**Background**

Owners of small and medium gardens want a short lawn without pushing a mower, and without burying a boundary wire round every bed. We need a battery-powered wireless robotic lawn mower with a charging dock to which it returns by itself.

**Goals**

- Keep up to 700 m² mown, covering all of it at least every two days in 12 hours of daylight a day.
- Travel at 0.3 m/s or more and cut at least 180 mm wide.
- Let the owner set the cutting height by hand from 25 to 55 mm, in steps of 10 mm or finer.
- Climb a 15 degree grass slope.
- Keep to the lawn without a wire, also beside trees and walls.
- Notice an obstacle by touch, and survive meeting it at full speed.
- Start charging although it parks up to 10 mm to either side.
- Stop at one press on top, and when lifted. The blades must stand still within 2 s.
- Keep feet and fingers away from the blades.
- Stay below 65 dB(A) sound power.

**Constraints**

- 30,000 mowers a year, each with its dock.
- The mower fits within 700 x 420 x 280 mm, weighs at most 10 kg and is carried with one hand.
- The dock covers no more than 750 x 520 mm of ground.
- Rated power is 100 W. The dock is fed by our existing 21 V, 2 A outdoor charger.
- The mower is sealed to IP45. It stays out in sun and rain, and owners will hose it from below.
- The owner changes blades and battery with ordinary hand tools.

# The design

**What 700 m² asks of the pack**

A 200 mm cut with 20 mm of overlap, at 0.37 m/s, covers 0.18 x 0.37 x 3,600 = 240 m² an hour. The 21 V charger suits five lithium cells in series, so I take a bought 18.5 V, 4 Ah pack. It holds 74 Wh, or 0.74 h at 100 W, which gives about 175 m² per charge. With some 2.5 h of charging at 2 A, 12 hours hold 3.7 cycles, or 650 m². Two days give 1,300 m², so nearly half may be lost to turns and docking. Turning on the spot, the tail creeps at 0.1 m/s, so half a turn takes 3.14 x 0.41 / 0.1 = 13 s. After each 15 m lane of 41 s, that costs a quarter of the time.

**Large wheels lead, casters trail**

Two driven wheels steer by their difference in speed, and two casters carry the tail. I could drive the rear and put the casters in front. Then 76 mm casters would meet every root first, instead of 200 mm wheels. Docking would suffer too. The charging contacts sit about 152 mm ahead of the front axle, so 3 degrees of heading error moves them 8 mm. From an axle at the casters, 304 mm further back, it would be 24 mm. The price is grip, because weight shifts off the driven wheels uphill.

At 10 kg on 15 degrees, gravity takes 25 N and rolling about 10 N. That is 35 N x 0.1 m / 2 = 1.75 N m per wheel. Each bought brushless gear motor gives 2 N m rated at 35 rpm and 5 N m peak. The wheel's middle overhangs its 6001 bearing by 33 mm, so about 33 N of weight makes only 1.1 N m. At 5 N m, the shaft's two flats press the glass-filled PP hub with 5,000 / (2 x 18 x 3.9² / 3) = 27 MPa.

**A disc that stays level at every height**

Three small razor blades swing on a 50 W disc at 2,800 rpm. A rigid bar would take a stone's full blow; these fold back under the disc. Each weighs about 2.5 g and pulls outward with 0.0025 x 293² x 0.082 = 18 N.

The disc, its motor and its shield hang on two parallel 75 mm links. A single arm of that length, level at 45 mm, would tilt the disc 19.5 degrees at the 20 mm setting, and one edge would dip 33 mm. The deck's nose rests on a ramp that the owner turns through 300 degrees, with a click every 5 mm. The deck can lift off the ramp. A spring between diagonal pivots carries an estimated 4 N of its 7.4 N, so it should still settle by itself; this is to be tested.

The shield's rim hangs 5 mm below the blades. In front it is a comb with 9 mm slots, which lets grass in upright, with bowed skids that ride over roots. If a root stalls both wheels, they push with 2 x 5 / 0.1 = 100 N. At the rim that puts 100 x 75 / 28 = 270 N on the lower link, and about 285 N at the lowest setting, where the links slope. So links, bracket and motor cup are glass-filled nylon with 6 mm steel pins.

**One dry room, sensed through its walls**

Boards and drive motors sit in an ABS tub under an ABS lid, 3.5 mm thick. Fourteen screws squeeze a 3.5 mm foam cord into a 2.3 mm groove. The battery has its own well, opening downward. The height spindle runs up through a tube moulded in the tub, which a still O-ring joins to the lid, so it needs no moving seal. Stop, bump and lift are read by magnets through the plastic. Only the two wheel shafts pass the tub's wall turning, each behind a lip seal. The blade motor has its own cup, closed by O-rings. Its spindle relies on sealed bearings and the narrow gap round the hub.

**Finding the lawn, and touching things**

Satellite positioning alone fades beside trees and walls, while a camera alone drifts. I use both: an RTK receiver with its antenna under the plastic lid, and a stereo camera in a pod with a clear view ahead.

The bumper slides 12 mm on two 8 mm shoulder screws. At 10 kg and 0.37 m/s the mower brings 0.68 J. The two springs, rising from 11 to 26 N together, take 0.22 J. Two 57 N/mm rubber buffers take 57 x 3² = 0.51 J over the last 3 mm.

**Two ways to cut the power**

The stop paddle carries two magnets over two sensors. Either signal leaving its window clears a latch that opens the motors' supply, without waiting for the processor. So do both casters hanging, after their 4 mm drop. A resistor and then the motor bridges brake the disc, in an estimated 0.8 s.

**Contacts that forgive parking**

Two brass blades stand out of the bonnet and slide under 39 mm wide bronze leaves on the dock. Set 4 mm off the leaves' middle, they allow 14.7 mm to the worse side. Small pins in sockets would need guides on both machines.

**Shapes for 30,000 a year**

This volume carries a mould for nearly every large piece, so most walls run 2 to 3.5 mm with draft, and side openings are kept few. Shell, top panel and wheel covers are ASA, the hatch PC and the camera pod PC-ABS. Skirt, bumper, shield and dock plate are PP, which takes knocks. The treads are TPE moulded onto the wheels. Pivots that need true bores are reamed after moulding. Pivot pins and caster stems are cold-headed, blades and contacts stamped, and the disc's hub turned from aluminium.

**Leads, building and service**

Most leads run along the tub's walls to plugs near the main board's edges. The blade motor's lead has a slack loop over the deck. Leads from the lid hang in loops, so the lid lifts 150 mm before they are unplugged.

The deck is built on the bench and screwed up into the tub. Drive motors, casters and boards follow, then seals and lid, skirt, bumper, shell and top panel. Shield, disc, battery and wheels come last. The blades come off with a 2.5 mm hex key, and the battery lies behind four screws.

**Against the brief**

- Area: met by calculation, even with a cut of only 174 mm; actual losses to be tested.
- Speed and cut: speed met, 0.37 m/s. Cut not shown: the blades sweep 200 mm, but the comb's slots span only 174 mm, and the closed rim beside them pushes grass aside. The comb needs one more slot at each side.
- Cutting height: met, 20 to 60 mm in 5 mm steps.
- Slope: torque met, 1.75 N m of the rated 2 N m. Grip to be tested on wet grass: 35 N on an estimated 54 N of drive-wheel load needs a friction of 0.65. If it slips, weight must move forward or the lugs grow deeper.
- Wire-free guidance: to be tested. The receiver needs corrections by radio from outside this product. Their source has still to be agreed with the buyer.
- Bump: to be tested. Head-on, springs and buffers take 0.73 J against the mower's 0.68 J, but the drive motors go on pushing until they are stopped, and a blow near one end loads mostly one buffer. At rated torque the motors add up to 40 N x 0.012 m = 0.48 J over the travel, so stronger buffers have to be worked out first. Nothing senses touch at the tail. So when it backs up or turns on the spot, the tail creeps at 0.1 m/s, which brings 0.05 J at most, and the processor stops it at a jump in drive current, to be set by test.
- Parking error: met if the mower stands straight, 14.7 mm against 10 mm. With 3 degrees of heading error it takes 10 + 8 = 18 mm, so the dock's arms must move 4 mm outward, which gives 18.7 mm.
- Stop and lift within 2 s: to be tested. Missed if only the nose is lifted: the casters then stay on the ground, and nothing else senses it. The drive wheels need lift sensors too, on mounts that give yet stay sealed, which have to be worked out. Any two hanging wheels must then clear the latch, so that a lift at one side counts too.
- Feet and fingers: missed at the high settings, to be tested at the low ones. At the highest setting the shield's rim is 55 mm over the ground, and the skirt's side edge 49 mm. A child's hand fits under both, so a lower guard must hang from the chassis round the deck, slotted in front for the grass; on the deck it would ground at the low settings. How low is to be found with foot and finger probes; it costs ground clearance.
- Noise: to be tested; the blade tips run at 29 m/s.
- Size: met, 609 x 379 x 244 mm. Dock: met, 665 x 459 mm, or 727 mm long with the plug of its lead.
- Mass: met on the budget, 8.9 kg, if guard and lift sensors stay within the 1.1 kg left. The carrying bar behind the tail slot is to be load-tested.
- Power: met by a limit in the controller. With everything at its rating, the motors would draw 5.2 A x 18.5 V = 96 W, and computer, camera and receiver 8 W, without the loss in their 5 V supply and the main board's own draw. So the processor holds the motors to 85 W by slowing the disc in thick grass. That leaves 100 - 85 - 8 = 7 W for loss and board, which take an estimated 4 W. With both drive motors at their rating, the blade motor still gets 85 - 41 = 44 W of its 55 W.
- IP45: to be tested. The blade spindle is the weak spot under a hose. If it leaks, the hub's neck needs a lip seal.
- Sun and rain: weathering of the outer plastics to be tested. Skirt, bumper, dock plate, hatch and pod need UV-stabilised grades. How hot the closed tub gets without a fan has to be worked out.
- Blade and battery change: met, with a 2.5 mm hex key and a cross-head screwdriver.

One trade-off remains. The deck's upper stop is at 63 mm, so it can rise 43 mm at the lowest setting but only 3 mm at the highest.

The drive wheels' lift sensors, the lower guard, the comb's two extra slots, the stronger buffers and the dock arms' shift aren't in the model that follows yet, and hold up its release.

design.py (build123d, millimetres) builds the pieces and their assembly, and ends with product, the parts list, where each made piece names the folder of its shop programs. Its other words: bodies: what moves as one, the first standing still; joins: how the copies of a body hold; joints: a tree, each at 0 in the pose drawn; after: joints that move first; holds_by: the pair that keeps a setting, or hand, or load; loose: taken away before the rest moves; lifted: off the floor for this move; stops: copies that meet at the end of a range; loops: pins that close a linkage; followers: pushed along until they touch; rolls: how it runs on the floor; springs: their two ends; cables: drawn only; order: each copy with the way it comes from, and how far; show: about six seconds of the product at work; along: threaded on before the wire is fixed; bends: pressed aside as the other moves; yearly: how many are made in a year; spec: the ratings, loads, sizes and flows of such a product; drives: what moves each axis. Part 1 of 4:

FILE: design.py
"""Robot lawn mower with two driven front wheels, two casters and a floating cutting deck, parked on its charging dock.

The mower's origin is on the ground under the drive axle: x forward, y to its left, z up.
"""

import functools
import math

from build123d import *


HOUSING_WALL = 3.5  # of tub and lid
WALL = 3  # of shell and dock
THIN = 2.5  # of the other mouldings
RIB = 1.8
SCREW, SCREW_PILOT, SCREW_CLEAR, SCREW_BOSS = 4.2, 3.3, 4.6, 8.6  # thread-forming housing screw
SMALL, SMALL_PILOT, SMALL_CLEAR, SMALL_BOSS = 2.9, 2.3, 3.3, 6.2  # thread-forming screw of small pieces
TINY, TINY_PILOT, TINY_BOSS = 2.2, 1.8, 5.2  # thread-forming board screw
MAGNET_D, MAGNET_H = 6, 3  # NdFeB N42
BLADE_INSERT, BUMPER_INSERT = (4, 5.6, 6), (6, 8, 12.7)  # heat-set inserts: thread, hole, length
CONTACT_INSERT, LEAF_INSERT, INSERT_HEAD = (4, 5.6, 8), (3, 4, 5.7), 0.8  # the same with a head

# Shell. Its lines as control points of the left half, from the tail to the nose.
FOOT_LINE = [(-400, 0), (-398, 57), (-379, 113), (-338, 159), (-289, 174), (-222, 180), (-161, 183), (-113, 185), (-84, 186),
             (-47, 186), (0, 186), (51, 186), (93, 186), (116, 182), (142, 154), (163, 114), (181, 58), (188, 0)]
CREASE_LINE = [(-397, 0, 198), (-393, 52, 199), (-371, 103, 200), (-328, 143, 199), (-278, 156, 195), (-219, 163, 190), (-159, 166, 184), (-110, 169, 174), (-85, 176, 181),
               (-48, 180, 205), (0, 180, 214), (52, 181, 201), (93, 182, 165), (113, 179, 118), (139, 151, 113), (160, 112, 115), (178, 57, 116), (185, 0, 116)]
RIDGE_LINE = [(-392, 0, 207), (-388, 49, 208), (-365, 95, 208), (-323, 131, 209), (-277, 140, 208), (-219, 145, 204), (-159, 147, 200), (-111, 149, 196), (-80, 150, 203),
              (-44, 152, 209), (0, 155, 213), (47, 158, 204), (89, 152, 185), (120, 136, 164), (143, 115, 144), (161, 93, 129), (175, 53, 130), (181, 0, 130)]
VALLEY_LINE = [(-385, 0, 213), (-381, 47, 213), (-359, 86, 213), (-320, 117, 215), (-277, 124, 217), (-221, 127, 216), (-161, 128, 213), (-112, 128, 208), (-80, 127, 205),
               (-44, 125, 203), (0, 122, 198), (45, 118, 185), (82, 112, 169), (112, 105, 154), (136, 96, 141), (153, 84, 134), (166, 50, 135), (171, 0, 136)]
BAND_LINE = [(-375, 0, 217), (-371, 42, 217), (-354, 76, 216), (-321, 99, 219), (-277, 106, 223), (-222, 108, 225), (-162, 109, 224), (-113, 108, 220), (-80, 107, 216),
             (-44, 106, 210), (0, 104, 202), (42, 102, 190), (76, 99, 177), (103, 94, 164), (124, 86, 154), (138, 71, 150), (146, 40, 152), (149, 0, 153)]
PANEL_LINE = [(-364, 0), (-362, 34), (-352, 64), (-326, 76), (-280, 82), (-222, 86), (-162, 88), (-113, 89), (-81, 89),
              (-44, 89), (0, 88), (37, 86), (66, 84), (89, 81), (105, 72), (116, 52), (121, 26), (123, 0)]
LOFT_BASE = 80  # the flanks are lofted down to here, then trimmed
FLARE = [(0.15, 0.4), (0.42, 0.53)]  # the two edges of the flared foot: how far in and how far up toward the crease
FLANK_BULGE, STRIP_BULGES = 0.005, [0.03, 0.015, 0.02, 0.01]  # of the flank and the strips from the crease up to the panel, as a share of their width
CROWN_X, CROWN_Z, CROWN_R_ALONG, CROWN_R_ACROSS = -195, 243, 755, 520  # the top panel's dome
PANEL_PROUD, PANEL_GAP, PANEL_LAND, PANEL_BEVEL = 4.6, 0.3, 1.6, 2.5
ARCH_R, NOSE_EDGE_Z, TAIL_EDGE_Z = 106.5, 100, 109
MOUTH_Z, MOUTH_HALF, MOUTH_SPREAD = 112, 122, 2.6
APRON_PLAN = [(181, 0, 250), (168, 84, 150), (146, 132, 60), (133, 165, 0)]  # it stands upright behind the mouth instead of leaning in
APRON_T, APRON_SLOT = 2.2, (92, 104)  # the slot over the bumper: half its width, its top
GRIP_X, GRIP_SLOT = -325, [(55, 155, 12), (100, 173, 30), (128, 173, 3), (128, 186, 3)]  # carrying slot in the tail
GRIP_BAR_X, GRIP_BAR, GRIP_BAR_Z, GRIP_ARM_Y = -375, (16, 101), 189, 48  # on the lid, behind the slot
DECK_OPENING = [(95, 60, 20), (-15, 60, 10), (-25, 68, 10), (-125, 68, 10), (-135, 67, 10), (-251, 64, 12)]  # under the panel
SHELL_SEATS = [(10, 72, 192), (-150, 78, 214), (-300, 50, 210)]  # where it is screwed to the lid
RAIN_STUDS, RAIN_Z, RAIN_SEAT_Z = [(-216, -99), (-206, -99)], 226, 217.5
CONTACT_Y, CONTACT_T, CONTACT_SCREW, CONTACT_SEAT_Z, CONTACT_FOOT, CONTACT_BEND = 57, 1.5, (141, 47), 133, 11, 1.5
CONTACT_FIN = [(162, 137, 1), (162, 143, 3), (152, 158, 3), (136, 161, 2), (132, 157, 2), (132, 137, 1)]
CONTACT_POCKET_AT, CONTACT_POCKET, BONNET_SLOPE, CONTACT_BOSS = (146, 146.7), (48, 10), 37, 10

# Top panel, hatch, stop paddle
WELL_PLAN = [(-25.5, 62.5, 29), (-150, 63.5, 300), (-244, 58.4, 6)]
WELL_Z = 211  # floor of the well under the hatch
HATCH_PLAN = [(-82, 23, 3), (-72, 29, 3), (-62.5, 29, 1), (-62.5, 61.7, 1), (-150, 62.3, 300), (-238.7, 56.3, 8)]
HATCH_PROUD, HATCH_OPEN = 1.2, 101
HINGE_X, HINGE_Z, HINGE_Y, HINGE_PIN, HINGE_PIN_L, HINGE_LUG, HINGE_FORK = -231.5, 233, 38, 3, 16, 8, 3
HATCH_FEET, HATCH_FOOT_Z, HATCH_RIB_X = [(-80, 48), (-80, -48)], 226, -90
CATCH, CATCH_GAP = (-92, 0), 0.5  # two magnets hold the hatch shut
PANEL_SCREWS = [(-125, 50), (-190, 46), (-190, -46), (-125, -50)]  # under the hatch
PADDLE_PLAN = [(-26.5, 61.5, 28), (-61.5, 61.7, 1.5), (-61.5, 28, 1.5), (-69, 27.5, 3)]
PADDLE_HUMP = [(-26.5, 31, 3), (-57, 37, 3), (-61, 27.5, 2), (-68.6, 27, 3)], [(-33, 24, 3), (-57, 25.5, 3), (-61, 24.5, 2), (-67.5, 24, 3)]
PADDLE_X, PADDLE_POST, PADDLE_PROUD = -45, 7, 2
PADDLE_HINGE_X, PADDLE_HINGE_Z, PADDLE_SWING = -105, 219.5, 3  # its arms reach back under the hatch
PADDLE_TOP_Z, PADDLE_SLOPE, PADDLE_MAGNET_Z, PADDLE_SPRING_Z = 236.5, -0.2, 198, 228
KEYPAD_X, KEYPAD, KEYPAD_LEAD = -135, (40, 70, 0.8), (-167, 12)

# Camera pod
POD_SEAT_Z, POD_WAIST_Z, POD_EAVE_Z, POD_TOP_Z = 183, 197, 219, 229
POD_FOOT = [(90, 0, 120), (84, 45, 14), (42, 48, 5), (30, 33, 5), (16, 31, 5)]
POD_WAIST = [(97, 0, 140), (92, 53, 11), (39, 55, 4), (28, 37, 4), (12, 35, 4)]
POD_EAVE = [(103, 0, 150), (98, 56, 11), (38, 56, 4), (27, 38, 4), (10, 36, 4)]
POD_TOP = [(97, 0, 150), (92, 49, 10), (42, 43.5, 4), (27, 37, 4), (14, 35, 4)]
POD_CHEEK = [(73, POD_EAVE_Z), (55, 200.5), (34, 208), (27, 215), (0, 219)]  # the cap's lower edge, from the side
POD_SCREWS = [(52, 36), (52, -36), (24, 0)]
POD_LEAD, POD_BOSS_Z = (58, 0), 203
POD_RIM_Z, POD_CORD_D, POD_CORD_IN, POD_GROOVE = POD_EAVE_Z + 2, 2.5, 1.1, (2.7, 1.65)
BADGE_PLAN, BADGE_T, BADGE_BORDER = [(60, 41, 7), (24, 34, 6)], 1.6, 2.2
LENS_Y, LENS_Z, LENS_D, LENS_X, LENS_T, LENS_YAW, LENS_DIP = 22.5, 204, 15, 96.8, 1.1, 5, 15
VISOR, VISOR_DEEP, LENS_BEZEL = [(8, 197.5, 1), (14, 193.5, 1), (38, 193.5, 2), (42, 215, 2)], 1.2, 18  # the recess round the lenses, with its stepped sill
CAMERA_X, CAMERA_BOARD = 73, (1.6, 72, 22)

# Skirt and bumper
SKIRT_PLAN = [(-110, 188, 7), (-326, 184, 105), (-399, 101, 115), (-415, 0, 300)]
SKIRT_Z0, SKIRT_Z1, SKIRT_TOP_Z, SKIRT_BEVEL = 49, 97, 106.5, 11
SKIRT_STEP_X, SKIRT_TAIL_Z = -325, 42
BUMPER_PLAN = [(201, 0, 330), (189, 84, 150), (157, 151, 100), (125, 177, 8), (121, 185, 4), (100, 187, 0)]
BUMPER_BACK, BUMPER_Z0, BUMPER_Z1, BUMPER_LEAN, BUMPER_CLIP, BUMPER_TRAVEL = 114.5, 45, 97.5, 0.02, 6, 12
CHIN_Z, CHIN_HALF, CHEEK_HALF, CHIN_BACK, CHIN_RIBS = 76, 81, 116, 30, [15, 46, 77]
FACET_Z, FACET_HALF, FACET_RUN = 90, 84, 1.6  # the wide chamfer along the middle of its top
GUIDE_X, GUIDE_Y, GUIDE_Z, GUIDE_D, GUIDE_L, GUIDE_SPAN = 33, 118, 64, 8, 100, 60  # shoulder screws, each in two bushes
GUIDE_BUSH, GUIDE_FLANGE, GUIDE_LUG = 9.6, (13, 0.8), 2.7
FEELER_Y, FEELER_Z, FEELER_D, BUMP_MAGNET, MAGNET_BEAD = 76, 70, 13.6, (10, 5), 0.7  # the bumper's magnets and end stops
CUSHION_Y, CUSHION_Z, CUSHION_RECESS = 59, 61, 9.5  # the screws of its rubber buffers lie in recesses of the chin
CUSHION, CUSHION_PLATE, CUSHION_GIVE, CUSHION_SCREW = 15, 1.5, 3, 40  # the buffers take the last of the travel

# Drive wheels
WHEEL_R, WHEEL_W, WHEEL_Y = 100, 38, 148
TREAD_R, RIM_R, LUGS, LUG_ROOT, LUG_TIP = 90.5, 86.5, 24, 8, 2.4
WEB_Z, HUB_L, SPOKES = 14, 20, 5
COVER_R, COVER_WALL, COVER_FACE_Z, COVER_DOME_R, COVER_DOME_Z = 83, 2, 37.5, 24, 41.5
POCKET_MOUTH = [(-11, 14, 1), (7, 14, 1), (27, 62, 2), (20, 75, 2), (0, 78, 30), (-21, 75, 2)]
POCKET_FLOOR = [(-5, 17, 1), (3, 17, 1), (12, 60, 2), (13, 69, 2), (0, 71, 30), (-15, 69, 2)]
POCKET_STEP, POCKET_Z = [(-1, 20, 1), (-1, 67, 1), (-12, 67, 1), (-4, 20, 1)], 30
HOOKS, HOOK_R, HOOK_W, HOOK_T, HOOK_BARB, COVER_EDGE_Z = (30, 150, 210, 330), 82.2, 10, 1.6, 0.7, 32
AXLE_D, JOURNAL_D, AXLE_FLATS = 12, 11.9, 9  # only the bearing's seat has the full size

# Gear motors and their bearing housings
PAD_Y, GEARMOTOR_D, GEARMOTOR_L, FLANGE, FLANGE_T = 124, 42, 98, (56, 58), 4
FLANGE_SCREWS = [(x, y) for x in (-22, 22) for y in (-23, 23)]
BEARING_D, BEARING_W, BEARING_Z = 28, 8, 6  # 6001
SEAL_D, SEAL_W, SEAL_Z = 22, 7, 14.5  # DIN 3760

# Tub and lid
TUB_PLAN = [(105, 112, 20), (-112, 112, 20), (-146, 146, 25), (-345, 146, 70)]
BAY_BACK, BAY_Z, FLOOR_Z, LEDGE_Z, JOINT_Z, LEDGE_W = -36, 52, 96, 136, 141.3, 15
CORD_D, GROOVE_W, GROOVE_DEEP = 3.5, 3.7, 2.3
LID_SCREW_OUT = 9.8
LID_SCREWS = [(105 + LID_SCREW_OUT, 42), (48, 112 + LID_SCREW_OUT), (-45, 112 + LID_SCREW_OUT), (-98, 112 + LID_SCREW_OUT),
              (-170, 146 + LID_SCREW_OUT), (-275, 146 + LID_SCREW_OUT), (-345 - LID_SCREW_OUT, 60)]
SKIRT_SCREWS = LID_SCREWS[-3:]
LID_Z, LID_KNEE_X, LID_SLOPE = 194, -30, -0.33
DECK_WELL, DECK_WELL_Z = [(-29, 38, 8), (-246, 38, 30)], 167
CHIMNEY_D, CHIMNEY_Z, SPIGOT_D, SPIGOT_Z, CHIMNEY_RING = 21.6, 188, 23.5, 198, (23, 2.5)
COLLAR_BORE, COLLAR_ZS, COLLAR_LEAD = 27.4, (191.5, 195), (2.5, 20)  # gland of the chimney's O-ring; length and angle of its lead-in
BATTERY_X, BATTERY, BATTERY_POCKET, BATTERY_WELL_Z = 53, (39, 96, 70), 17, 124  # the pocket beside the pack takes its lead and plug
BATTERY_SCREWS = [(BATTERY_X + dx, y) for dx in (-33, 33) for y in (-42, 42)]
BATTERY_CORD, BATTERY_CORD_D, BATTERY_GROOVE, BATTERY_COVER = (52, 126), 3, (3.2, 2), (78, 138, 4)
BLADE_LEAD, BLADE_LEAD_HOLE, LEAD_HOLE, TWIN_PITCH = (-66, 0), 18, 12, 2.8  # each hole passes its lead's plug
LID_LEADS = {"rain": (-85, -36), "charge": (-143, -12), "camera": (-143, 12), "keypad": (-85, 36)}
INLINE_X, INLINE_Z, INLINE_L, INLINE_D, INLINE_COLLAR = -114, 203.7, 32, 8, (9, 9)  # the in-line plugs of these leads
VENT, FLOOR_RIB_X, TAIL_RIB_YS, LID_RIB_XS, LID_RIB_YS = (-270, 85), -105, (0, 45, 90), (-125, -189, -245), (-58, 58)

# Boards
BOARD_T, BOARD_CORNER, BOARD_HOLE = 1.6, 2, 2.7
MAIN_BOARD, MAIN_BOARD_Z = (-25, 95, 70), 133
MAIN_SCREWS = [(BATTERY_X + dx, y) for dx in (-16, 16) for y in (-43, 43)]
MAIN_REST_YS = (-52, -16, 16, 52)
HALL_BOARD, HALL_PITCH, HALL_LIFT, HALL_OFFSET = (32, 18), 23, 5, 6.5  # the sensor lies that far off the board's middle
BUMP_BOARD_X = 90.5
VISION_AT, VISION, VISION_HOLES, VISION_SHIFT = (-190, 88), (85, 56), (58, 49), 10  # Raspberry Pi pattern
RTK_AT, RTK, RTK_HOLES = (-190, -88), (60, 44), (52, 36)
ANTENNA_X, ANTENNA_Z, GROUND_PLANE, GROUND_T, GROUND_PITCH, GROUND_HOLE = -292, 174, 76, 0.8, 64, 8
SOCKET_Y, BRIDGE_X, BRIDGE_Y, XT30_PITCH = 64.5, -14, 46, 5
SOCKETS = {"left drive": (BRIDGE_X, BRIDGE_Y), "blade": (BRIDGE_X, 0), "right drive": (BRIDGE_X, -BRIDGE_Y), "battery": (48, -49.5), "charge": (83, -SOCKET_Y),
           **{name: (x, SOCKET_Y) for name, x in (("vision", 20), ("left stop", 33), ("left lift", 43), ("keypad", 57), ("left bump", 71))},
           **{name: (x, -SOCKET_Y) for name, x in (("receiver", 20), ("right stop", 33), ("right lift", 43), ("rain", 57), ("right bump", 71))}}
DOCK_SOCKETS = {"supply": (254, 0), "left": (232, 14), "right": (232, -14)}
DOCK_BOARD_X, DOCK_BOARD, DOCK_PITCH, DOCK_BOARD_Z = 242, (40, 70), (31, 61), 31

# Casters
CASTER_X, CASTER_Y, CASTER_R, CASTER_W, TRAIL = -284, 120, 38, 32, 20
CASTER_RIM_R, FORK_Z, FORK_TOP_Z = 31, 80, 92
STEM_D, STEM_DROP, STEM_TOP_Z, SOCKET_TOP_Z, SOCKET_SCREW, BUSH_BORE, BUSH_D = 7.9, 4, 128, 120, 25, 8, 10  # the stem falls freely in its pressed bushes
CASTER_WELL, CASTER_WELL_Z = (36, 22), 133

# Cutting deck, with heights from the underside of the blades
CUT, CUT_LOW, CUT_HIGH, CUT_STEP, CUT_STOP = 45, 20, 60, 5, 63
DECK_X, CUT_R = -155, 100
BLADE, BLADE_EYE, BLADE_PIVOT_R, BLADES, BLADE_BEVEL = (35, 18, 0.6), 8.5, 73, 3, 16
DISC_R, DISC_Z, DISC_SCREW_R = 83, 1, 16.5
HUB_D, HUB_Z, HUB_FLANGE_T, HUB_NECK, HUB_ENDS, SPINDLE_D, KEY = 44, 4, 6, 18, (1.5, 17), 8, 2
HUB_CHAMFER, KEYWAY_TO, BLADE_HOLE = 0.5, 5, 5.3
SHIELD_R, SHIELD_Z, SHIELD_RIM_Z = 108, 14, -5
COMB_SLOTS, COMB_SLOT, COMB_PITCH = 12, 9, 15  # let the grass in upright, and no finger
SKID_R, SKID_BOW = 120.5, (115, 3.5, 80)  # a bowed skid before each tooth lifts the deck over roots and edges
GUSSET_R, GUSSET_Z, GUSSET_T = 86, 3, 1.6  # behind each tooth, above the blades
CUP_Z, CUP_TOP, CUP_D, CUP_SCREW_R, CUP_PAD = SHIELD_Z + THIN, 78, 63, 34.5, (0, 18)
BLADE_MOTOR_D, BLADE_MOTOR_L, BLADE_MOTOR_PCD = 50, 45, 36
PIVOT_X, PIVOT_ZS, LINK_L, LINK_EYE, CHEEK_Y = -42, (87, 115), 75, 12, 18.3
LINK_LONG, LINK_SHORT, BALANCE_Y = 32.8, 22, 11.3
PIN_D, PIN_HOLE, PIN_GRIP, PIN_HEAD = 5.95, 6.2, 40.2, 10
PIVOT_HOLE, PIVOT_CORE = 6, 5.4  # the deck's pivots are cored, then reamed H7
PIN_CLIP, STEM_CLIP = (5, 11, 0.7), (7, 14, 0.9)  # DIN 6799: groove, outside, thickness
BRACKET_SCREWS = [(x, y) for x in (-48, -76) for y in (-47, 47)]
CAM_X, CAM_R, CAM_Z, CAM_TURN, NOSE_Z, NOSE_T = -213, 25, 82.5, 300, 69, 4
CUP_FLOOR_SEAL, CUP_SEAL, RING_D, RING_SEAT = 43, 55, 1.5, 1.15  # O-rings, and the depth of their grooves
KNOB_R, KNOB_Z, KNOB_STEM, KNOB_PLAY, POINTER_HALF, DETENT_R = 21, WELL_Z, 16, 0.4, 6, 16
DIMPLE, DIMPLE_D, DIMPLE_SLOPE = 1.5, 5.1, 38
PLUNGER_Z, PLUNGER_D, PLUNGER_L, PLUNGER_BALL, PLUNGER_COLLAR, PLUNGER_STROKE = KNOB_Z - 0.1, 6, 7, 5, (6.5, 1), 1.6  # GN 614

# Dock
PLATE_T, PLATFORM_Z, RAMP_X = 3, 24, (88, 168)
PLATE_PLAN = [(331, 120, 40), (98, 215, 80), (-334, 231, 45)]
PLATE_PEGS, PLATFORM_PEGS, PEG_D = [(-182, 198), (55, 190)], [(306, 65)], 30
STUD_D, STUD_H, STUD_PITCH, STUD_ROW = 6, 2, 22, 9.5
TOWER_FOOT = [(288, 92, 14), (150, 143, 28)]
TOWER_HEAD = [(267, 88, 16), (163, 124, 27)]
TOWER_Z, TOWER_SLOPE, TOWER_FACE_X, BROW = 233, -0.36, 210, [(150, 207), (205, 176)]
TOWER_SCREWS, FOOT_T, FOOT_BLEND, FOOT_WALL = [(220, 129), (279, 107)], 8, 5, 11.6  # the tower's wall stands that far from the screws
GROOVE_PITCH, GROOVES, NAMEPLATE = 6.5, 27, (219, 26, 80)
ARM_Y, ARM_W, ARM_BACK_Z = 53, 46, 175
ARM_HOLES = [(-12, 156), (12, 156), (0, 170)]
ARM_TOP = [(215, 161), (167, 163), (145, 189), (134, 191)]
ARM_EDGE = [(134, 171), (167, 153), (230, 152)]
LEAF_T, LEAF_W, LEAF_Z, LEAF_SCREW_X, LEAF_RIB_X, LEAF_ANGLE, LEAF_BEND, LEAF_TAIL, LEAF_L = 0.3, 39, 151, 192, 185, 52, 3, 9, 23
DOCK_LEAD_Y, DOCK_CLIP, BUFFER_X, BUFFER_Y, NOSE_STOP = -77, (274, -68), 197.2, 25, (185, 118)


# Shapes that many pieces are built from

def tan(degrees):
    return math.tan(math.radians(degrees))


def polar(radius, degrees, about=(0, 0)):
    return about[0] + radius * math.cos(math.radians(degrees)), about[1] + radius * math.sin(math.radians(degrees))


def pairs(points):
    """Each point and its mirror image on the right side."""
    return [(p[0], side * p[1], *p[2:]) for p in points for side in (1, -1)]


def both(half):
    """All corners of a symmetric plan, from those of its left half, front to rear."""
    return [*half, *((x, -y, r) for x, y, r in reversed(half) if y)]


def front_view(half):
    """The corners of a symmetric opening, from (y, z, radius) of its left half, bottom to top, as a plan for along_x(0, 0)."""
    return both([(-z, y, r) for y, z, r in half])


def rect(length, width, radius, at=(0, 0)):
    return [(at[0] + sx * length / 2, at[1] + sy * width / 2, radius) for sx, sy in ((1, 1), (-1, 1), (-1, -1), (1, -1))]


def grid(pitch, at):
    return [(x, y) for x, y, _ in rect(*pitch, 0, at)]


def outline(corners, z=0, grow=0, slope=0):
    """A polygon with rounded corners (x, y, radius), anticlockwise and grown outward, in the plane that rises by slope along x from z."""
    stretch = math.hypot(1, slope)
    points, arcs, edges = [Vector(x * stretch, y) for x, y, _ in corners], [], []
    for k, corner in enumerate(points):
        come, go = (corner - points[k - 1]).normalized(), (points[(k + 1) % len(points)] - corner).normalized()
        turn = math.atan2(come.cross(go).Z, come.dot(go))
        corner = corner + Vector(come.Y + go.Y, -come.X - go.X) * (grow / (1 + come.dot(go)))
        radius = corners[k][2] and max(corners[k][2] + (grow if turn > 0 else -grow), 0.4)
        run = radius * abs(math.tan(turn / 2))
        arcs.append((corner - come * run, corner + (go - come).normalized() * (radius / math.cos(turn / 2) - radius), corner + go * run))
    for arc, following in zip(arcs, arcs[1:] + arcs[:1]):
        if (arc[0] - arc[2]).length > 1e-6:
            edges.append(Edge.make_three_point_arc(*arc))
        edges.append(Edge.make_line(arc[2], following[0]))
    return Wire(edges).transform_shape(Plane((0, 0, z), (1, 0, slope), (-slope, 0, 1)).reverse_transform)


def through(*outlines):
    return Solid.make_loft(outlines, ruled=True)


def tiers(corners, *rows):
    """A solid on one plan through rows of (z, grow) or (z, grow, slope)."""
    return through(*(outline(corners, *row) for row in rows))


def block(corners, z0, z1, draft=1.0, grow=0):
    """A solid on a plan at z0 that narrows toward z1 by its draft."""
    return tiers(corners, (z0, grow), (z1, grow - abs(z1 - z0) * tan(draft)))


def profile(corners, y0, y1):
    """A side view (x, z, radius), drawn out from y0 to y1."""
    return Solid.extrude(Plane.XZ.offset(-y0) * Face(outline(corners)), (0, y1 - y0, 0))


def box(x0, x1, y0, y1, z0, z1):
    return Solid.make_box(x1 - x0, y1 - y0, z1 - z0, Plane((x0, y0, z0)))


def turned(section, at=(0, 0)):
    """A solid of revolution about an upright axis, from its section (radius, z)."""
    return Pos(*at) * Solid.revolve(Face(Wire.make_polygon([(r, 0, z) for r, z in section])), 360, Axis.Z)


def cone(d, z0, z1, at=(0, 0), draft=0.0):
    """An upright round, d across at z0, that narrows toward z1 by its draft."""
    return turned([(0, z0), (d / 2, z0), (d / 2 - abs(z1 - z0) * tan(draft), z1), (0, z1)], at)


def post(d, tip, root, at=(0, 0)):
    """A boss, d across at its tip, with draft."""
    return cone(d, tip, root, at, -0.7)


def pilot(d, mouth, end, at=(0, 0), lead=0.4, draft=0.0):
    """A cored hole, d across at its end, with a lead-in at its mouth."""
    way, r = math.copysign(lead, end - mouth), d / 2 + (abs(end - mouth) - lead) * tan(draft)
    return turned([(0, mouth), (r + lead, mouth), (r, mouth + way), (d / 2, end), (0, end)], at)


def screw_hole(d, mouth, end, at=(0, 0)):
    """The pilot hole of a thread-forming screw, d across at its mouth, with draft."""
    return pilot(d - 2 * abs(end - mouth) * tan(0.55), mouth, end, at, draft=0.55)


def rod(d, start, end):
    start, end = Vector(start), Vector(end)
    return Solid.make_cylinder(d / 2, (end - start).length, Plane(start, z_dir=end - start))


def rib(start, end, tip, root, thick=RIB):
    """An upright rib between two points of the plan, thick at its tip, with draft."""
    run = Vector(end) - Vector(start)
    place = Pos((Vector(start) + Vector(end)) / 2) * Rot(0, 0, math.degrees(math.atan2(run.Y, run.X)))
    return place * block(rect(run.length, thick, 0), tip, root, -0.6)


def cord(corners, z, grow, d):
    path = outline(corners, z, grow)
    return Solid.sweep(Face(Wire.make_circle(d / 2, Plane(path @ 0, z_dir=path % 0))), path)


def cut(*tools):
    add(list(tools), mode=Mode.SUBTRACT)


def bosses(points, tip, root, end, screw=SCREW, mouth=None):
    """Screw bosses on the part that is being built; their pilot holes run from the tip, or from mouth, to end."""
    outside, hole = {SCREW: (SCREW_BOSS, SCREW_PILOT), SMALL: (SMALL_BOSS, SMALL_PILOT), TINY: (TINY_BOSS, TINY_PILOT)}[screw]
    add([post(outside, tip, root, at) for at in points])
    cut(*(screw_hole(hole, tip if mouth is None else mouth, end, at) for at in points))


def holes(points, d, z0, z1):
    cut(*(cone(d, z0, z1, at) for at in points))


def magnet_post(at, tip, root):
    return post(MAGNET_D + 2.8, tip, root, at)


def magnet_seat(at, tip, end):
    """The pocket of a glued magnet in a post's tip, and the core behind it."""
    return pilot(MAGNET_D + 0.1, tip, tip + math.copysign(MAGNET_H, end - tip), at, 0.3) + cone(MAGNET_D - 0.8, tip, end, at, 0.6)


def along_x(y, z):
    """Lays a shape's z along +x."""
    return Pos(0, y, z) * Rot(0, 90, 0)


def along_y(x, z, side=1):
    """Lays a shape's z along +y or -y."""
    return Pos(x, 0, z) * Rot(-90 * side, 0, 0)


# The body's skin

def crown(x, y):
    return CROWN_Z - (x - CROWN_X) ** 2 / (2 * CROWN_R_ALONG) - y * y / (2 * CROWN_R_ACROSS)


@functools.cache
def under(depth):
    """All that lies more than depth under the top panel's dome."""
    xs, ys = (-390, -120, 150), (-120, 0, 120)
    lift_x, lift_y = (xs[1] - xs[0]) ** 2 / (2 * CROWN_R_ALONG), ys[2] ** 2 / (2 * CROWN_R_ACROSS)
    poles = [[(x, y, crown(x, y) - depth + lift_x * (x == xs[1]) + lift_y * (y == 0)) for y in ys] for x in xs]
    return Solid.extrude(Face.make_bezier_surface(poles), (0, 0, -150))


def smooth(line):
    """Points of the B-spline on a line's control points, two to a span."""
    poles = [Vector(p) for p in line]
    poles = [Vector(poles[1].X, -poles[1].Y, poles[1].Z), *poles, Vector(poles[-2].X, -poles[-2].Y, poles[-2].Z)]
    points = []
    for k in range(len(line)):
        points.append((poles[k] + poles[k + 1] * 4 + poles[k + 2]) / 6)
        if k < len(line) - 1:
            points.append((poles[k] + poles[k + 1] * 23 + poles[k + 2] * 23 + poles[k + 3]) / 48)
    return points


def ways(points):
    return [Vector(0, 1, 0), *((b - a).normalized() for a, b in zip(points, points[2:])), Vector(0, -1, 0)]


def ring(points):
    """The closed curve through the points of a left half and their mirror images."""
    ends = [Vector(0, points[1].Y, 0), Vector(0, -points[-2].Y, 0)]
    left = Edge.make_spline(points, ends, parameters=list(range(len(points))), scale=False)
    return Wire([left, left.mirror(Plane.XZ)])


def panel_edge(inset, depth):
    """The top panel's outline, set in, at a depth under the dome."""
    edge = smooth(PANEL_LINE)
    edge = [p + Vector(w.Y, -w.X) * inset for p, w in zip(edge, ways(edge))]
    return [Vector(p.X, p.Y, crown(p.X, p.Y) - depth) for p in edge]


@functools.cache
def hull(depth):
    """The shell as a solid, depth under its outer face: strips lofted from line to line."""
    foot = smooth([(x, y, LOFT_BASE) for x, y in FOOT_LINE])
    lines = [*map(smooth, (CREASE_LINE, RIDGE_LINE, VALLEY_LINE, BAND_LINE)), panel_edge(0, PANEL_PROUD)]
    rows = [foot, *([Vector(f.X + (c.X - f.X) * inward, f.Y + (c.Y - f.Y) * inward, f.Z + (c.Z - f.Z) * up) for f, c in zip(foot, lines[0])] for inward, up in FLARE), lines[0]]
    for low, high, bulge in zip(lines, lines[1:], STRIP_BULGES):
        rows += [[(a + b) / 2 + (b - a).cross(w) * bulge for a, b, w in zip(low, high, ways(low))], high]
    moved = []
    for k, row in enumerate(rows):
        below, above, points = rows[max(k - 1, 0)], rows[min(k + 1, len(rows) - 1)], []
        for a, p, b, w in zip(below, row, above, ways(row)):
            normals = [step.cross(w).normalized() for step in (p - a, b - p) if step.length]
            points.append(p - (normals[0] + normals[-1]) * (depth / (1 + normals[0].dot(normals[-1]))))
        moved.append(points)
    moved[0] = [Vector(p.X, p.Y, LOFT_BASE - depth) for p in moved[0]]
    for k in range(4, len(moved), 2):
        moved[k] = [(a + b) / 2 + m - (c + d) / 2 for a, b, m, c, d in zip(moved[k - 1], moved[k + 1], rows[k], rows[k - 1], rows[k + 1])]
    for share in (0.68, 0.36, 0.04):
        plan = [(CROWN_X + (p.X - CROWN_X) * share, p.Y * share) for p in rows[-1]]
        moved.append([Vector(x, y, (crown(x, y) if share > 0.1 else CROWN_Z) - PANEL_PROUD - depth) for x, y in plan])
    moved.insert(3, [(a + b) / 2 + (b - a).cross(w) * FLANK_BULGE for a, b, w in zip(moved[2], moved[3], ways(moved[2]))])
    rings = [ring(points) for points in moved]
    strips = [(0, 1), (1, 2), (2, 4), (4, 6), (6, 8), (8, 10), (10, 12), (12, 15)]
    faces = [face for a, b in strips for face in Shell.make_loft(rings[a:b + 1], ruled=b - a == 1).faces()]
    return Solid(Shell([Face(rings[0]), *faces, Face(rings[-1])])).fix()


def shell_trim(lift=0):
    """What is cut from under the shell: its lower edge, the wheel arches and the mouth."""
    edge = profile([(300, 0, 0), (300, NOSE_EDGE_Z + lift, 0), (0, NOSE_EDGE_Z + lift, 0), (0, TAIL_EDGE_Z + lift, 0), (-500, TAIL_EDGE_Z + lift, 0), (-500, 0, 0)], -260, 260)
    arches = [along_y(0, WHEEL_R - 0.5, side) * Rot(0, 0, 90 * side) * cone(2 * (ARCH_R + lift), WHEEL_Y + 8, 260) for side in (1, -1)]
    wide = MOUTH_HALF + (MOUTH_Z - LOFT_BASE) * MOUTH_SPREAD
    mouth = Face(Wire.make_polygon([(120, y, z + lift) for y, z in ((wide, LOFT_BASE), (MOUTH_HALF, MOUTH_Z), (-MOUTH_HALF, MOUTH_Z), (-wide, LOFT_BASE))]))
    return edge.fuse(*arches, Solid.extrude(mouth, (180, 0, 0)))


def grip_slot():
    return along_x(0, 0) * block(front_view(GRIP_SLOT), GRIP_X, -480, -0.6)


def apron():
    """The wall that is set back in the mouth, with a slot under its middle."""
    plan, (half, top) = both([*APRON_PLAN, (60, APRON_PLAN[-1][1], 0)]), APRON_SLOT
    wall = block(plan, NOSE_EDGE_Z + 0.5, 150, -0.6) - block(plan, NOSE_EDGE_Z, 151, 0.6, -APRON_T)
    slot = along_x(0, 0) * block(front_view([(half + 2 * (top - LOFT_BASE), LOFT_BASE, 0), (half, top, 3)]), 100, 200, 0)
    return (wall & box(APRON_PLAN[-1][0] + 2, 200, -200, 200, LOFT_BASE, 160)) - slot


def shell_seats(grow):
    """The cups in which the shell's screws lie, grown from their inside."""
    return [cone(9.5 + 2 * grow, z + THIN * (1 - grow / 2), 250, (x, y), -1) for x, y, z in pairs(SHELL_SEATS)]


def make_shell():
    with BuildPart() as shell:
        add(hull(0))
        cut(hull(WALL))
        cut(shell_trim())
        add(apron() & hull(1.5))
        add([cup & under(PANEL_PROUD + 1) for cup in shell_seats(2)])
        add([post(CONTACT_BOSS, CONTACT_SEAT_Z + INSERT_HEAD, 170, at) & hull(1.5) for at in pairs([CONTACT_SCREW])])
        dimple = rect(22, 9, 4.4, ((RAIN_STUDS[0][0] + RAIN_STUDS[1][0]) / 2, RAIN_STUDS[0][1]))
        add([block(dimple, RAIN_Z - THIN, RAIN_Z + 4, -20, 1.5) & hull(1.5), *(post(8, RAIN_SEAT_Z, RAIN_Z - 1, at) for at in RAIN_STUDS)])
        cut(block(both(DECK_OPENING), 160, 250, 0), grip_slot())
        cut(*shell_seats(0), *(cone(SCREW_CLEAR, z - 1, z + 4, (x, y)) for x, y, z in pairs(SHELL_SEATS)))
        for side in (1, -1):  # a shallow pocket and a slot for each charging blade
            bonnet = Pos(CONTACT_POCKET_AT[0], side * CONTACT_Y, CONTACT_POCKET_AT[1]) * Rot(0, BONNET_SLOPE, 0) * Rot(-11 * side, 0, 0)
            cut(bonnet * tiers(rect(*CONTACT_POCKET, 4.9), (-0.2, -1), (4, 3.5)))
            cut(block(rect(31, CONTACT_T + 0.5, 0, (147, side * CONTACT_Y)), 120, 175, 0))
        holes(pairs([CONTACT_SCREW]), CONTACT_INSERT[1], CONTACT_SEAT_Z, CONTACT_SEAT_Z + CONTACT_INSERT[2] + 2)
        cut(*(cone(CONTACT_INSERT[1] - 0.4, CONTACT_SEAT_Z, 170, at, 0.6) & hull(THIN) for at in pairs([CONTACT_SCREW])))
        cut(tiers(dimple, (RAIN_Z, 0), (RAIN_Z + 6, 3)))
        holes(RAIN_STUDS, 2.9, RAIN_SEAT_Z, RAIN_Z)
    return shell.part


@functools.cache
def panel_form(depth):
    """The top panel as a solid, depth under its face and inside its bevelled edge."""
    low, high = panel_edge(depth, PANEL_PROUD - PANEL_LAND), panel_edge(depth + PANEL_BEVEL * 1.5, (PANEL_LAND - PANEL_PROUD) / 2)
    return through(*map(ring, ([Vector(p.X, p.Y, 140) for p in low], low, high, [Vector(p.X, p.Y, 260) for p in high]))) & under(depth)


def pod_form(grow, *zs):
    """The pod's body as a solid between heights, grown from its outside."""
    plans = {POD_SEAT_Z: POD_FOOT, POD_WAIST_Z: POD_WAIST, POD_EAVE_Z: POD_EAVE}
    return through(*(outline(both(plan), z, grow) for plan, z in zip([*plans.values(), POD_EAVE], zs)))


def panel_wells(grow):
    """The wells for the hatch and the pod, grown from their inside."""
    return [tiers(both(WELL_PLAN), (WELL_Z - grow, grow - 0.3), (250, grow + 0.3)), pod_form(grow + 0.3, POD_SEAT_Z - grow, POD_WAIST_Z, POD_EAVE_Z + 6)]


def knob_angle(height):
    """How far round from the deck's nose the ramp gives that cutting height."""
    return (height - CUT) * CAM_TURN / (CUT_HIGH - CUT_LOW)


HEIGHTS = range(CUT_LOW, CUT_HIGH + 1, CUT_STEP)
POINTER = knob_angle((CUT_LOW + CUT_HIGH) / 2)  # the knob's pointer looks forward at half travel
KNOB_STOP_HALF = (360 - CAM_TURN) / 2 - POINTER_HALF
KNOB_STOP_PLAN = [(*polar(KNOB_R + out, share * KNOB_STOP_HALF), 0) for out, share in ((1, -1), (4, -1), (4, 0), (4, 1), (1, 1), (1, 0.5), (1, -0.5))]
PADDLE_MAGNETS = pairs([(PADDLE_X, HINGE_Y)])
PADDLE_EDGE_Z = WELL_Z + (PADDLE_PLAN[0][0] - PADDLE_HINGE_X) * tan(PADDLE_SWING)  # its front edge lands on the well's floor
HINGES = [(HINGE_X, HINGE_Z), (PADDLE_HINGE_X, PADDLE_HINGE_Z)]


def fork_y(y, way):
    return y + way * (HINGE_LUG / 2 + 0.6 + HINGE_FORK / 2)


def hinge_fork(x, y, z, way):
    """Holds one end of a hinge pin: a stout front prong, a slit rear one that lets the pin snap in, and an end post."""
    mid, top, root, end = fork_y(y, way), z + 1.4, WELL_Z - 1, HINGE_PIN_L / 2 + 0.2
    fork = rib((x - 3, mid), (x + 7, mid), top, root, HINGE_FORK) + rib((x + 1.6, mid), (x + 1.6, y + way * (end + 1.4)), top, root, 3.4)
    span, past = sorted((y, y + way * end)), sorted((y, y + way * (end + 3)))
    seat = rod(HINGE_PIN, (x, span[0], z), (x, span[1], z))
    return fork.cut(seat, box(x - 1.3, x + 1.3, *span, z, top), box(x - 1.5, x - 0.4, *past, z - 6, z))


def hinge_bores(x, z):
    return [rod(HINGE_PIN + 0.25, (x, side * (HINGE_Y - 5), z), (x, side * (HINGE_Y + 5), z)) for side in (1, -1)]


def make_top_panel():
    floor = WELL_Z - THIN
    with BuildPart() as panel:
        add(panel_form(0))
        cut(panel_form(THIN))
        cut(under(PANEL_PROUD - PANEL_GAP))
        add([well & under(1) for well in panel_wells(THIN)])
        cut(*panel_wells(0))
        add(magnet_post(CATCH, HATCH_FOOT_Z, WELL_Z - 1))
        cut(magnet_seat(CATCH, HATCH_FOOT_Z, WELL_Z))
        add([rib((x - 4, y), (x + 4, y), HATCH_FOOT_Z, WELL_Z - 1, 2) for x, y in HATCH_FEET])
        forks = [(y, way) for y in (HINGE_Y, -HINGE_Y) for way in (1, -1)]
        add([hinge_fork(x, y, z, way) for x, z in HINGES for y, way in forks])
        add([rib((WELL_PLAN[-1][0] - 1, fork_y(*fork)), (HINGE_X, fork_y(*fork)), HINGE_Z - 14, WELL_Z - 1, HINGE_FORK - 0.6) for fork in forks])  # tie the hatch's forks to the wall
        add(post(PLUNGER_D + 4, PLUNGER_Z - PLUNGER_L - 1.8, floor + 1, (CAM_X + DETENT_R, 0)))
        add(Pos(CAM_X, 0) * Rot(0, 0, 180) * block(KNOB_STOP_PLAN, WELL_Z + 4, WELL_Z - 1, -1))
        cut(*(Pos(CAM_X, 0) * Rot(0, 0, POINTER - knob_angle(h)) * box(KNOB_R + 2, KNOB_R + 6, -0.6, 0.6, WELL_Z - 0.4, WELL_Z + 1) for h in HEIGHTS))  # ticks of the cutting height
        holes(PADDLE_MAGNETS, MAGNET_D + 5.5, floor, WELL_Z)
        holes([(PADDLE_X, 0)], PADDLE_POST + 2, floor, WELL_Z)
        holes([(CAM_X, 0)], KNOB_STEM + 0.5, floor, WELL_Z)
        seat, plunger = PLUNGER_Z - PLUNGER_COLLAR[1], (CAM_X + DETENT_R, 0)
        cut(cone(PLUNGER_COLLAR[0] + 0.3, seat, WELL_Z, plunger), pilot(PLUNGER_D - 0.08, seat, PLUNGER_Z - PLUNGER_L - 0.3, plunger, 0.1))
        holes(PANEL_SCREWS, SCREW_CLEAR, floor, WELL_Z)
        holes([KEYPAD_LEAD], 13, floor, WELL_Z)  # the leads' holes pass their plugs, and drain the wells
        holes(POD_SCREWS, SCREW_CLEAR, POD_SEAT_Z - THIN, POD_SEAT_Z)
        holes([POD_LEAD], LEAD_HOLE + 4, POD_SEAT_Z - THIN, POD_SEAT_Z)
    return panel.part


def make_hatch():
    with BuildPart() as hatch:
        add(block(both(HATCH_PLAN), 220, 250, 1, 0.2) & under(-HATCH_PROUD))
        cut(under(THIN - HATCH_PROUD))
        rib_ys = [side * HINGE_Y + way * (HINGE_LUG - THIN) / 2 for side in (1, -1) for way in (1, -1)]
        lug = profile([(HINGE_X + 3.5, HINGE_Z - 3.5, 3.4), (HINGE_X + 7, HINGE_Z + 12, 0), (HINGE_X - 3.8, HINGE_Z + 12, 0), (HINGE_X - 3.5, HINGE_Z - 3.5, 3.4)], -60, 60)
        add([lug & rib((HINGE_X - 10, y), (HINGE_X + 10, y), HINGE_Z - 4, HINGE_Z + 12, THIN) & under(0) for y in rib_ys])  # each lug is two cheeks
        add([rib((HINGE_X + 2.5, y), (HATCH_RIB_X, y), HINGE_Z - 2.5, 245, 1.6) & under(0) for y in rib_ys])  # lead the lugs' load into the plate
        add([rib((HINGE_X + dx, -max(rib_ys)), (HINGE_X + dx, max(rib_ys)), HINGE_Z - 2.3, 245, 1.6) & under(0) for dx in (9.5, 14)])  # behind where it leans on the well's edge
        add([rib((x, y - 4), (x, y + 4), HATCH_FOOT_Z, 245) & under(0) for x, y in HATCH_FEET])
        add(magnet_post(CATCH, HATCH_FOOT_Z + CATCH_GAP, 245) & under(0))
        cut(magnet_seat(CATCH, HATCH_FOOT_Z + CATCH_GAP, crown(*CATCH) + HATCH_PROUD - THIN - 0.4), *hinge_bores(HINGE_X, HINGE_Z))
    return hatch.part


def paddle_form(depth):
    plate = block(both(PADDLE_PLAN), PADDLE_EDGE_Z - depth, 245, 1, -depth) & under(depth - PADDLE_PROUD)
    base, top = PADDLE_HUMP
    return plate + through(outline(both(base), 226 + PADDLE_SLOPE * -PADDLE_X, -depth - 0.5, PADDLE_SLOPE), outline(both(top), PADDLE_TOP_Z - PADDLE_SLOPE * PADDLE_X - depth, -depth * 0.6, PADDLE_SLOPE))


def paddle_arms(depth):
    """The two arms to the hinge as solids, depth inside their faces."""
    front, back = PADDLE_PLAN[1][0] + 1.5, PADDLE_HINGE_X - 4
    return [block(rect(front - back, HINGE_LUG, 1, ((front + back) / 2, y)), PADDLE_EDGE_Z - depth, PADDLE_HINGE_Z + 4 - depth, 0.6, -depth) for y in (HINGE_Y, -HINGE_Y)]


def make_stop_paddle():
    """Swings on two pins, so that it goes down level wherever it is pressed."""
    middle, skin = (PADDLE_X, 0), under(1 - PADDLE_PROUD)
    with BuildPart() as paddle:
        add([paddle_form(0), *paddle_arms(0)])
        cut(paddle_form(2), *paddle_arms(2))
        add([rib((PADDLE_PLAN[1][0] + 1.2, y), (x, y), PADDLE_EDGE_Z + 0.5, 240, 1.4) & skin for x, y in PADDLE_MAGNETS])  # lead the arms' load into the face
        add([magnet_post(at, PADDLE_MAGNET_Z, 240) & skin for at in PADDLE_MAGNETS])
        cut(*(magnet_seat(at, PADDLE_MAGNET_Z, crown(*at) + PADDLE_PROUD - 2.5) for at in PADDLE_MAGNETS), *hinge_bores(PADDLE_HINGE_X, PADDLE_HINGE_Z))
        add(post(PADDLE_POST, WELL_Z - THIN, PADDLE_TOP_Z - 1, middle))  # its washer is the upper stop
        add(rib((PADDLE_X, -8), (PADDLE_X, 8), PADDLE_SPRING_Z, PADDLE_TOP_Z - 1, 1.5))  # seat of the spring
        add([rib(polar(4.9, a, middle), polar(-4.9, a, middle), PADDLE_SPRING_Z - 4, PADDLE_TOP_Z - 1.4, 1.2) for a in (45, 135)])  # centre the spring
        cut(screw_hole(SMALL_PILOT, WELL_Z - THIN, PADDLE_TOP_Z - 2, middle))
    return paddle.part

LENS_SEATS = [Pos(LENS_X, side * LENS_Y, LENS_Z) * Rot(0, 0, side * LENS_YAW) * Rot(0, 90 + LENS_DIP, 0) * Pos(0, 0, -LENS_T - 0.1) for side in (1, -1)]


def lens_bores():
    """A flared seat in the pod's sloping face for each window, and the opening behind it."""
    return [seat * cone(LENS_D + 0.1, 0, 5, draft=-17) + along_x(y, LENS_Z) * cone(LENS_D - 2.6, LENS_X - 7, LENS_X + 2, draft=-1) for seat, y in zip(LENS_SEATS, (LENS_Y, -LENS_Y))]


def visor():
    """The recess in the pod's face; a bezel stays round each lens."""
    room = along_x(0, 0) * block(front_view(VISOR), LENS_X - 11, LENS_X + 11, -4) - pod_form(-VISOR_DEEP, POD_SEAT_Z, POD_WAIST_Z, POD_EAVE_Z)
    return room.cut(*(along_x(y, LENS_Z) * cone(LENS_BEZEL + 1, LENS_X - 7, LENS_X + 12, draft=4) for y in (LENS_Y, -LENS_Y)))


def make_pod_body():
    with BuildPart() as pod:
        add(pod_form(0, POD_SEAT_Z, POD_WAIST_Z, POD_EAVE_Z, POD_RIM_Z))
        cut(pod_form(-THIN - 0.4, POD_SEAT_Z + THIN, POD_WAIST_Z + 0.5, POD_EAVE_Z + 3))
        thick, width, high = CAMERA_BOARD
        for side in (1, -1):  # ribs that the camera slides down between
            guides = [((CAMERA_X + thick + 0.25, 32), (CAMERA_X + 8, 32)), ((CAMERA_X - 7, 24), (CAMERA_X - 0.25, 24)), ((CAMERA_X, width / 2 + 0.25), (CAMERA_X, 56))]
            add([rib((x0, side * y0), (x1, side * y1), LENS_Z + 6, POD_SEAT_Z + 1) & pod_form(-1, POD_SEAT_Z, POD_WAIST_Z, POD_EAVE_Z) for (x0, y0), (x1, y1) in guides])
            add(rib((CAMERA_X - 3, side * 14), (CAMERA_X + 5, side * 14), LENS_Z - high / 2, POD_SEAT_Z + 1))
        cut(visor())
        cut(*lens_bores())
        add([post(SCREW_BOSS, POD_BOSS_Z, POD_SEAT_Z + 1, at) for at in POD_SCREWS])
        cut(*(cone(SCREW_CLEAR, POD_BOSS_Z, POD_SEAT_Z, at, -0.6) for at in POD_SCREWS))
        add(cone(LEAD_HOLE + 5, POD_SEAT_Z + HOUSING_WALL, POD_SEAT_Z + 1, POD_LEAD, -20))  # as thick as the grommet's groove
        holes([POD_LEAD], LEAD_HOLE, POD_SEAT_Z, POD_SEAT_Z + HOUSING_WALL)
    return pod.part


def cap_form(depth):
    out = THIN - depth
    eave = both(POD_EAVE)
    return through(outline(eave, 190 - depth, out + 0.3), outline(eave, POD_EAVE_Z + 4.5 - depth * 0.6, out - 0.3), outline(both(POD_TOP), POD_TOP_Z - depth, -depth * 0.3))


def cap_trim(lift=0):
    return profile([(150, 150, 0), (150, POD_EAVE_Z + lift, 0), *((x, z + lift, 0) for x, z in POD_CHEEK), (-40, POD_CHEEK[-1][1] + lift, 0), (-40, 150, 0)], -110, 110)


def make_pod_cap():
    with BuildPart() as cap:
        add(cap_form(0))
        eave, floor, lip = both(POD_EAVE), POD_RIM_Z + POD_GROOVE[1], POD_CORD_IN + POD_GROOVE[0] / 2
        land = tiers(eave, (floor, 5), (POD_TOP_Z, 5)) + block(eave, POD_RIM_Z + 0.2, floor, 0, -lip) - block(eave, POD_RIM_Z, POD_TOP_Z, 1, -lip - 1)  # groove of the pod's seal
        cut(cap_form(2) - land, cap_trim())
        cut(tiers(both(BADGE_PLAN), (POD_TOP_Z - 0.6, 0.15), (POD_TOP_Z + 0.1, BADGE_BORDER)))
        bosses(POD_SCREWS, POD_BOSS_Z, POD_TOP_Z - 1, POD_TOP_Z - 2.4)
        add([rib((CAMERA_X - 4, y), (CAMERA_X + 5, y), LENS_Z + CAMERA_BOARD[2] / 2, POD_TOP_Z - 1, 1.4) for y in (-26, 26)])  # hold the camera down
    return cap.part


def make_pod_badge():
    with BuildPart() as badge:
        add(tiers(both(BADGE_PLAN), (0, 0), (BADGE_T - 0.6, -0.05), (BADGE_T, -0.7)))
    return badge.part


def skirt_form(depth):
    return tiers(both(SKIRT_PLAN), (SKIRT_TAIL_Z - depth, -depth), (SKIRT_Z1 - depth * 0.4, -1 - depth), (SKIRT_TOP_Z - depth, -SKIRT_BEVEL - depth * 0.4))


def skirt_trim(lift=0):
    """What is cut from under the skirt: its lower edge steps down round the tail."""
    edge = [(0, SKIRT_Z0), (SKIRT_STEP_X + SKIRT_Z0 - SKIRT_TAIL_Z, SKIRT_Z0), (SKIRT_STEP_X, SKIRT_TAIL_Z), (-500, SKIRT_TAIL_Z)]
    return profile([(0, 0, 0), *((x, z + lift, 0) for x, z in edge), (-500, 0, 0)], -260, 260)


def make_skirt():
    with BuildPart() as skirt:
        add(skirt_form(0))
        cut(skirt_form(THIN))
        cut(skirt_trim())
        cut(tiers(both([(0, 147, 0), (-346, 147, 71)]), (40, 0.9), (110, 0)))  # room for the tub
        holes(pairs(SKIRT_SCREWS), SCREW_CLEAR, SKIRT_Z1, SKIRT_TOP_Z)
    return skirt.part


def tub_front(z):
    return TUB_PLAN[0][0] - (LEDGE_Z - z) * tan(1)


FEELER_X = tub_front(FEELER_Z + FEELER_D / 2) + BUMPER_TRAVEL
CUSHION_X = tub_front(CUSHION_Z) + BUMPER_TRAVEL - CUSHION_GIVE + CUSHION
CUSHION_SEAT_X = CUSHION_X + CUSHION_SCREW - 3.5


def bumper_form(depth):
    """The bumper as a solid, depth inside its face; top and bottom lean for draft."""
    plan, z0, z1 = both(BUMPER_PLAN), BUMPER_Z0 - BUMPER_LEAN * BUMPER_BACK, BUMPER_Z1 + BUMPER_LEAN * BUMPER_BACK
    bar = tiers(plan, (z0 + depth, -5 - depth * 0.5, BUMPER_LEAN), (z0 + 12 + depth * 0.3, -depth, BUMPER_LEAN), (z1 - 2 - depth * 0.6, -depth, -BUMPER_LEAN), (z1 - depth, -2 - depth * 0.6, -BUMPER_LEAN))
    front = both([*BUMPER_PLAN[:2], (*BUMPER_PLAN[2][:2], 0), (40, 260, 0)])

    def facet(edge, wide, spread, run, zs):
        """What lies ahead of a face that recedes from the height edge, between two slanting ends."""
        half = lambda x, z: wide + (z - edge) * spread + math.hypot(1, spread) * depth + (x - 170) * 0.04
        notch = through(*(Wire.make_polygon([(x, half(x, zs[0]), zs[0]), (x, half(x, zs[1]), zs[1]), (x, -half(x, zs[1]), zs[1]), (x, -half(x, zs[0]), zs[0])]) for x in (100, 210)))
        return notch - tiers(front, *((z, (z - edge) * run - math.hypot(1, run) * depth) for z in (zs[0] - 2, zs[1] + 2)))

    chin = facet(CHIN_Z, CHIN_HALF, (CHIN_HALF - CHEEK_HALF) / (CHIN_Z - BUMPER_Z0), CHIN_BACK / (CHIN_Z - BUMPER_Z0 - 4), (30, 88))
    return bar - chin - facet(FACET_Z, FACET_HALF, 1, -FACET_RUN, (FACET_Z - 6, FACET_Z + 10))


def bumper_relief():
    """The clipped lower corner of its ends, and room for the tub in its top."""
    x, z = BUMPER_BACK + BUMPER_CLIP, BUMPER_Z0 + BUMPER_CLIP
    corner = profile([(BUMPER_BACK - 4, BUMPER_Z0 - 4, 0), (x + 4, BUMPER_Z0 - 4, 0), (BUMPER_BACK - 4, z + 4, 0)], -200, 200)
    return corner, block(rect(60, 232, 22, (TUB_PLAN[0][0] + BUMPER_TRAVEL - 28, 0)), 80, 130, 0)


def magnet_pocket():
    """The magnet is pressed past a bead that the core pin strips."""
    r, bead, end = BUMP_MAGNET[0] / 2 - 0.05, 0.14, MAGNET_BEAD + BUMP_MAGNET[1]
    return turned([(0, 0), (r + 0.2, 0), (r - bead, 0.35), (r - bead, MAGNET_BEAD - 0.05), (r, MAGNET_BEAD + 0.15), (r, end), (0, end)])


def cushion_recesses(grow=0):
    return [along_x(y, CUSHION_Z) * cone(CUSHION_RECESS + 2 * grow, CUSHION_SEAT_X - grow, 200, draft=-1) for y in (CUSHION_Y, -CUSHION_Y)]


def make_bumper():
    boss_x, (_, hole, deep) = GUIDE_X + GUIDE_L, BUMPER_INSERT
    with BuildPart() as bumper:
        add(bumper_form(0) & box(BUMPER_BACK, 220, -200, 200, 0, 120))
        for y in (side * y for y in CHIN_RIBS for side in (1, -1)):  # skid ribs under the chin
            add(along_x(y, BUMPER_Z0 + 1) * block(rect(5, 2, 0), BUMPER_BACK, 164 - y * y / 500, 0.55, 0.4))
        cut(bumper_form(THIN))
        cut(*bumper_relief())
        inside, hollow = bumper_form(1), bumper_form(THIN - 0.2)
        add([boss & inside for boss in cushion_recesses(2)])
        for side in (1, -1):  # bosses of guide screw, magnet and buffer
            guide, feeler, cushion = along_x(side * GUIDE_Y, GUIDE_Z), along_x(side * FEELER_Y, FEELER_Z), along_x(side * CUSHION_Y, CUSHION_Z)
            add([guide * cone(hole + 6, boss_x, 190, draft=-0.6) & inside, feeler * cone(FEELER_D, FEELER_X, 195, draft=-0.6) & inside, cushion * post(10, CUSHION_X, CUSHION_SEAT_X)])
            cut(guide * cone(hole, boss_x, boss_x + deep), guide * cone(hole, boss_x + deep, 190, draft=0.55) & hollow)
            cut(feeler * Pos(0, 0, FEELER_X) * magnet_pocket(), feeler * cone(BUMP_MAGNET[0] - 0.8, FEELER_X, 195, draft=0.55) & hollow)
            cut(cushion * cone(4.5, CUSHION_SEAT_X, CUSHION_X, draft=-1))
        cut(*cushion_recesses())
    return bumper.part


def make_wheel_core():
    mid = WEB_Z + WALL / 2
    with BuildPart() as core:
        hub = turned([(0, 0), (9, 0), (9.2, mid), (9, HUB_L), (0, HUB_L)]) & tiers(rect(AXLE_FLATS + 6.2, 20, 0), (0, 0), (mid, 0.2), (HUB_L, 0))
        add(hub)
        add(turned([(0, WEB_Z), (RIM_R - WALL + 0.2, WEB_Z), (RIM_R - WALL + 0.4, 0), (RIM_R, 0), (RIM_R + 0.3, mid), (RIM_R, WHEEL_W),
                    (RIM_R - WALL + 0.2, WHEEL_W), (RIM_R - WALL - 0.1, WEB_Z + WALL), (0, WEB_Z + WALL)]))
        add([rib(polar(48 if a % 60 == 15 else 6.6, a), polar(RIM_R - 2, a), 2, WEB_Z + 1, 2) for a in range(15, 375, 30)])
        add(turned([(47, 3), (49, 3), (49.2, WEB_Z + 1), (46.8, WEB_Z + 1)]))
        with BuildSketch():  # the axle's seat, with its two flats
            Circle(JOURNAL_D / 2 + 0.06)
            Rectangle(AXLE_FLATS + 0.12, AXLE_D + 1, mode=Mode.INTERSECT)
        extrude(amount=HUB_L, mode=Mode.SUBTRACT)
        cut(pilot(JOURNAL_D + 0.12, 0, 2, lead=0.6))
        cut(*(Rot(0, 0, a) * box(HOOK_R - HOOK_T - 1.5, HOOK_R, -HOOK_W / 2 - 0.4, HOOK_W / 2 + 0.4, WEB_Z - 1, WEB_Z + WALL + 1) for a in HOOKS))
    return core.part


def make_tread():
    """Two staggered rows of lugs on a band that is moulded over the wheel's rim."""
    half, mid = WHEEL_W / 2, WEB_Z + WALL / 2
    with BuildPart() as tread:
        add(turned([(RIM_R, 0), (TREAD_R - 0.4, 0), (TREAD_R, half - 1.2), (TREAD_R + 4, half - 1), (TREAD_R + 4, half + 1), (TREAD_R, half + 1.2), (TREAD_R - 0.4, WHEEL_W - 0.5), (RIM_R + 0.007, WHEEL_W - 0.5), (RIM_R + 0.3, mid)]))
        lug = [(TREAD_R - 1.5, -LUG_ROOT / 2, 0), (TREAD_R + 3, -LUG_TIP, 0), (WHEEL_R, -LUG_TIP / 2, 0), (WHEEL_R, LUG_TIP / 2, 0), (TREAD_R + 3, LUG_TIP, 0), (TREAD_R - 1.5, LUG_ROOT / 2, 0)]
        rows = [block(lug, half, WHEEL_W - 0.5, 0.6), Rot(0, 0, 180 / LUGS) * block(lug, half, 0, 0.6)]
        add([Rot(0, 0, k * 360 / LUGS) * row for row in rows for k in range(LUGS)])
    return tread.part
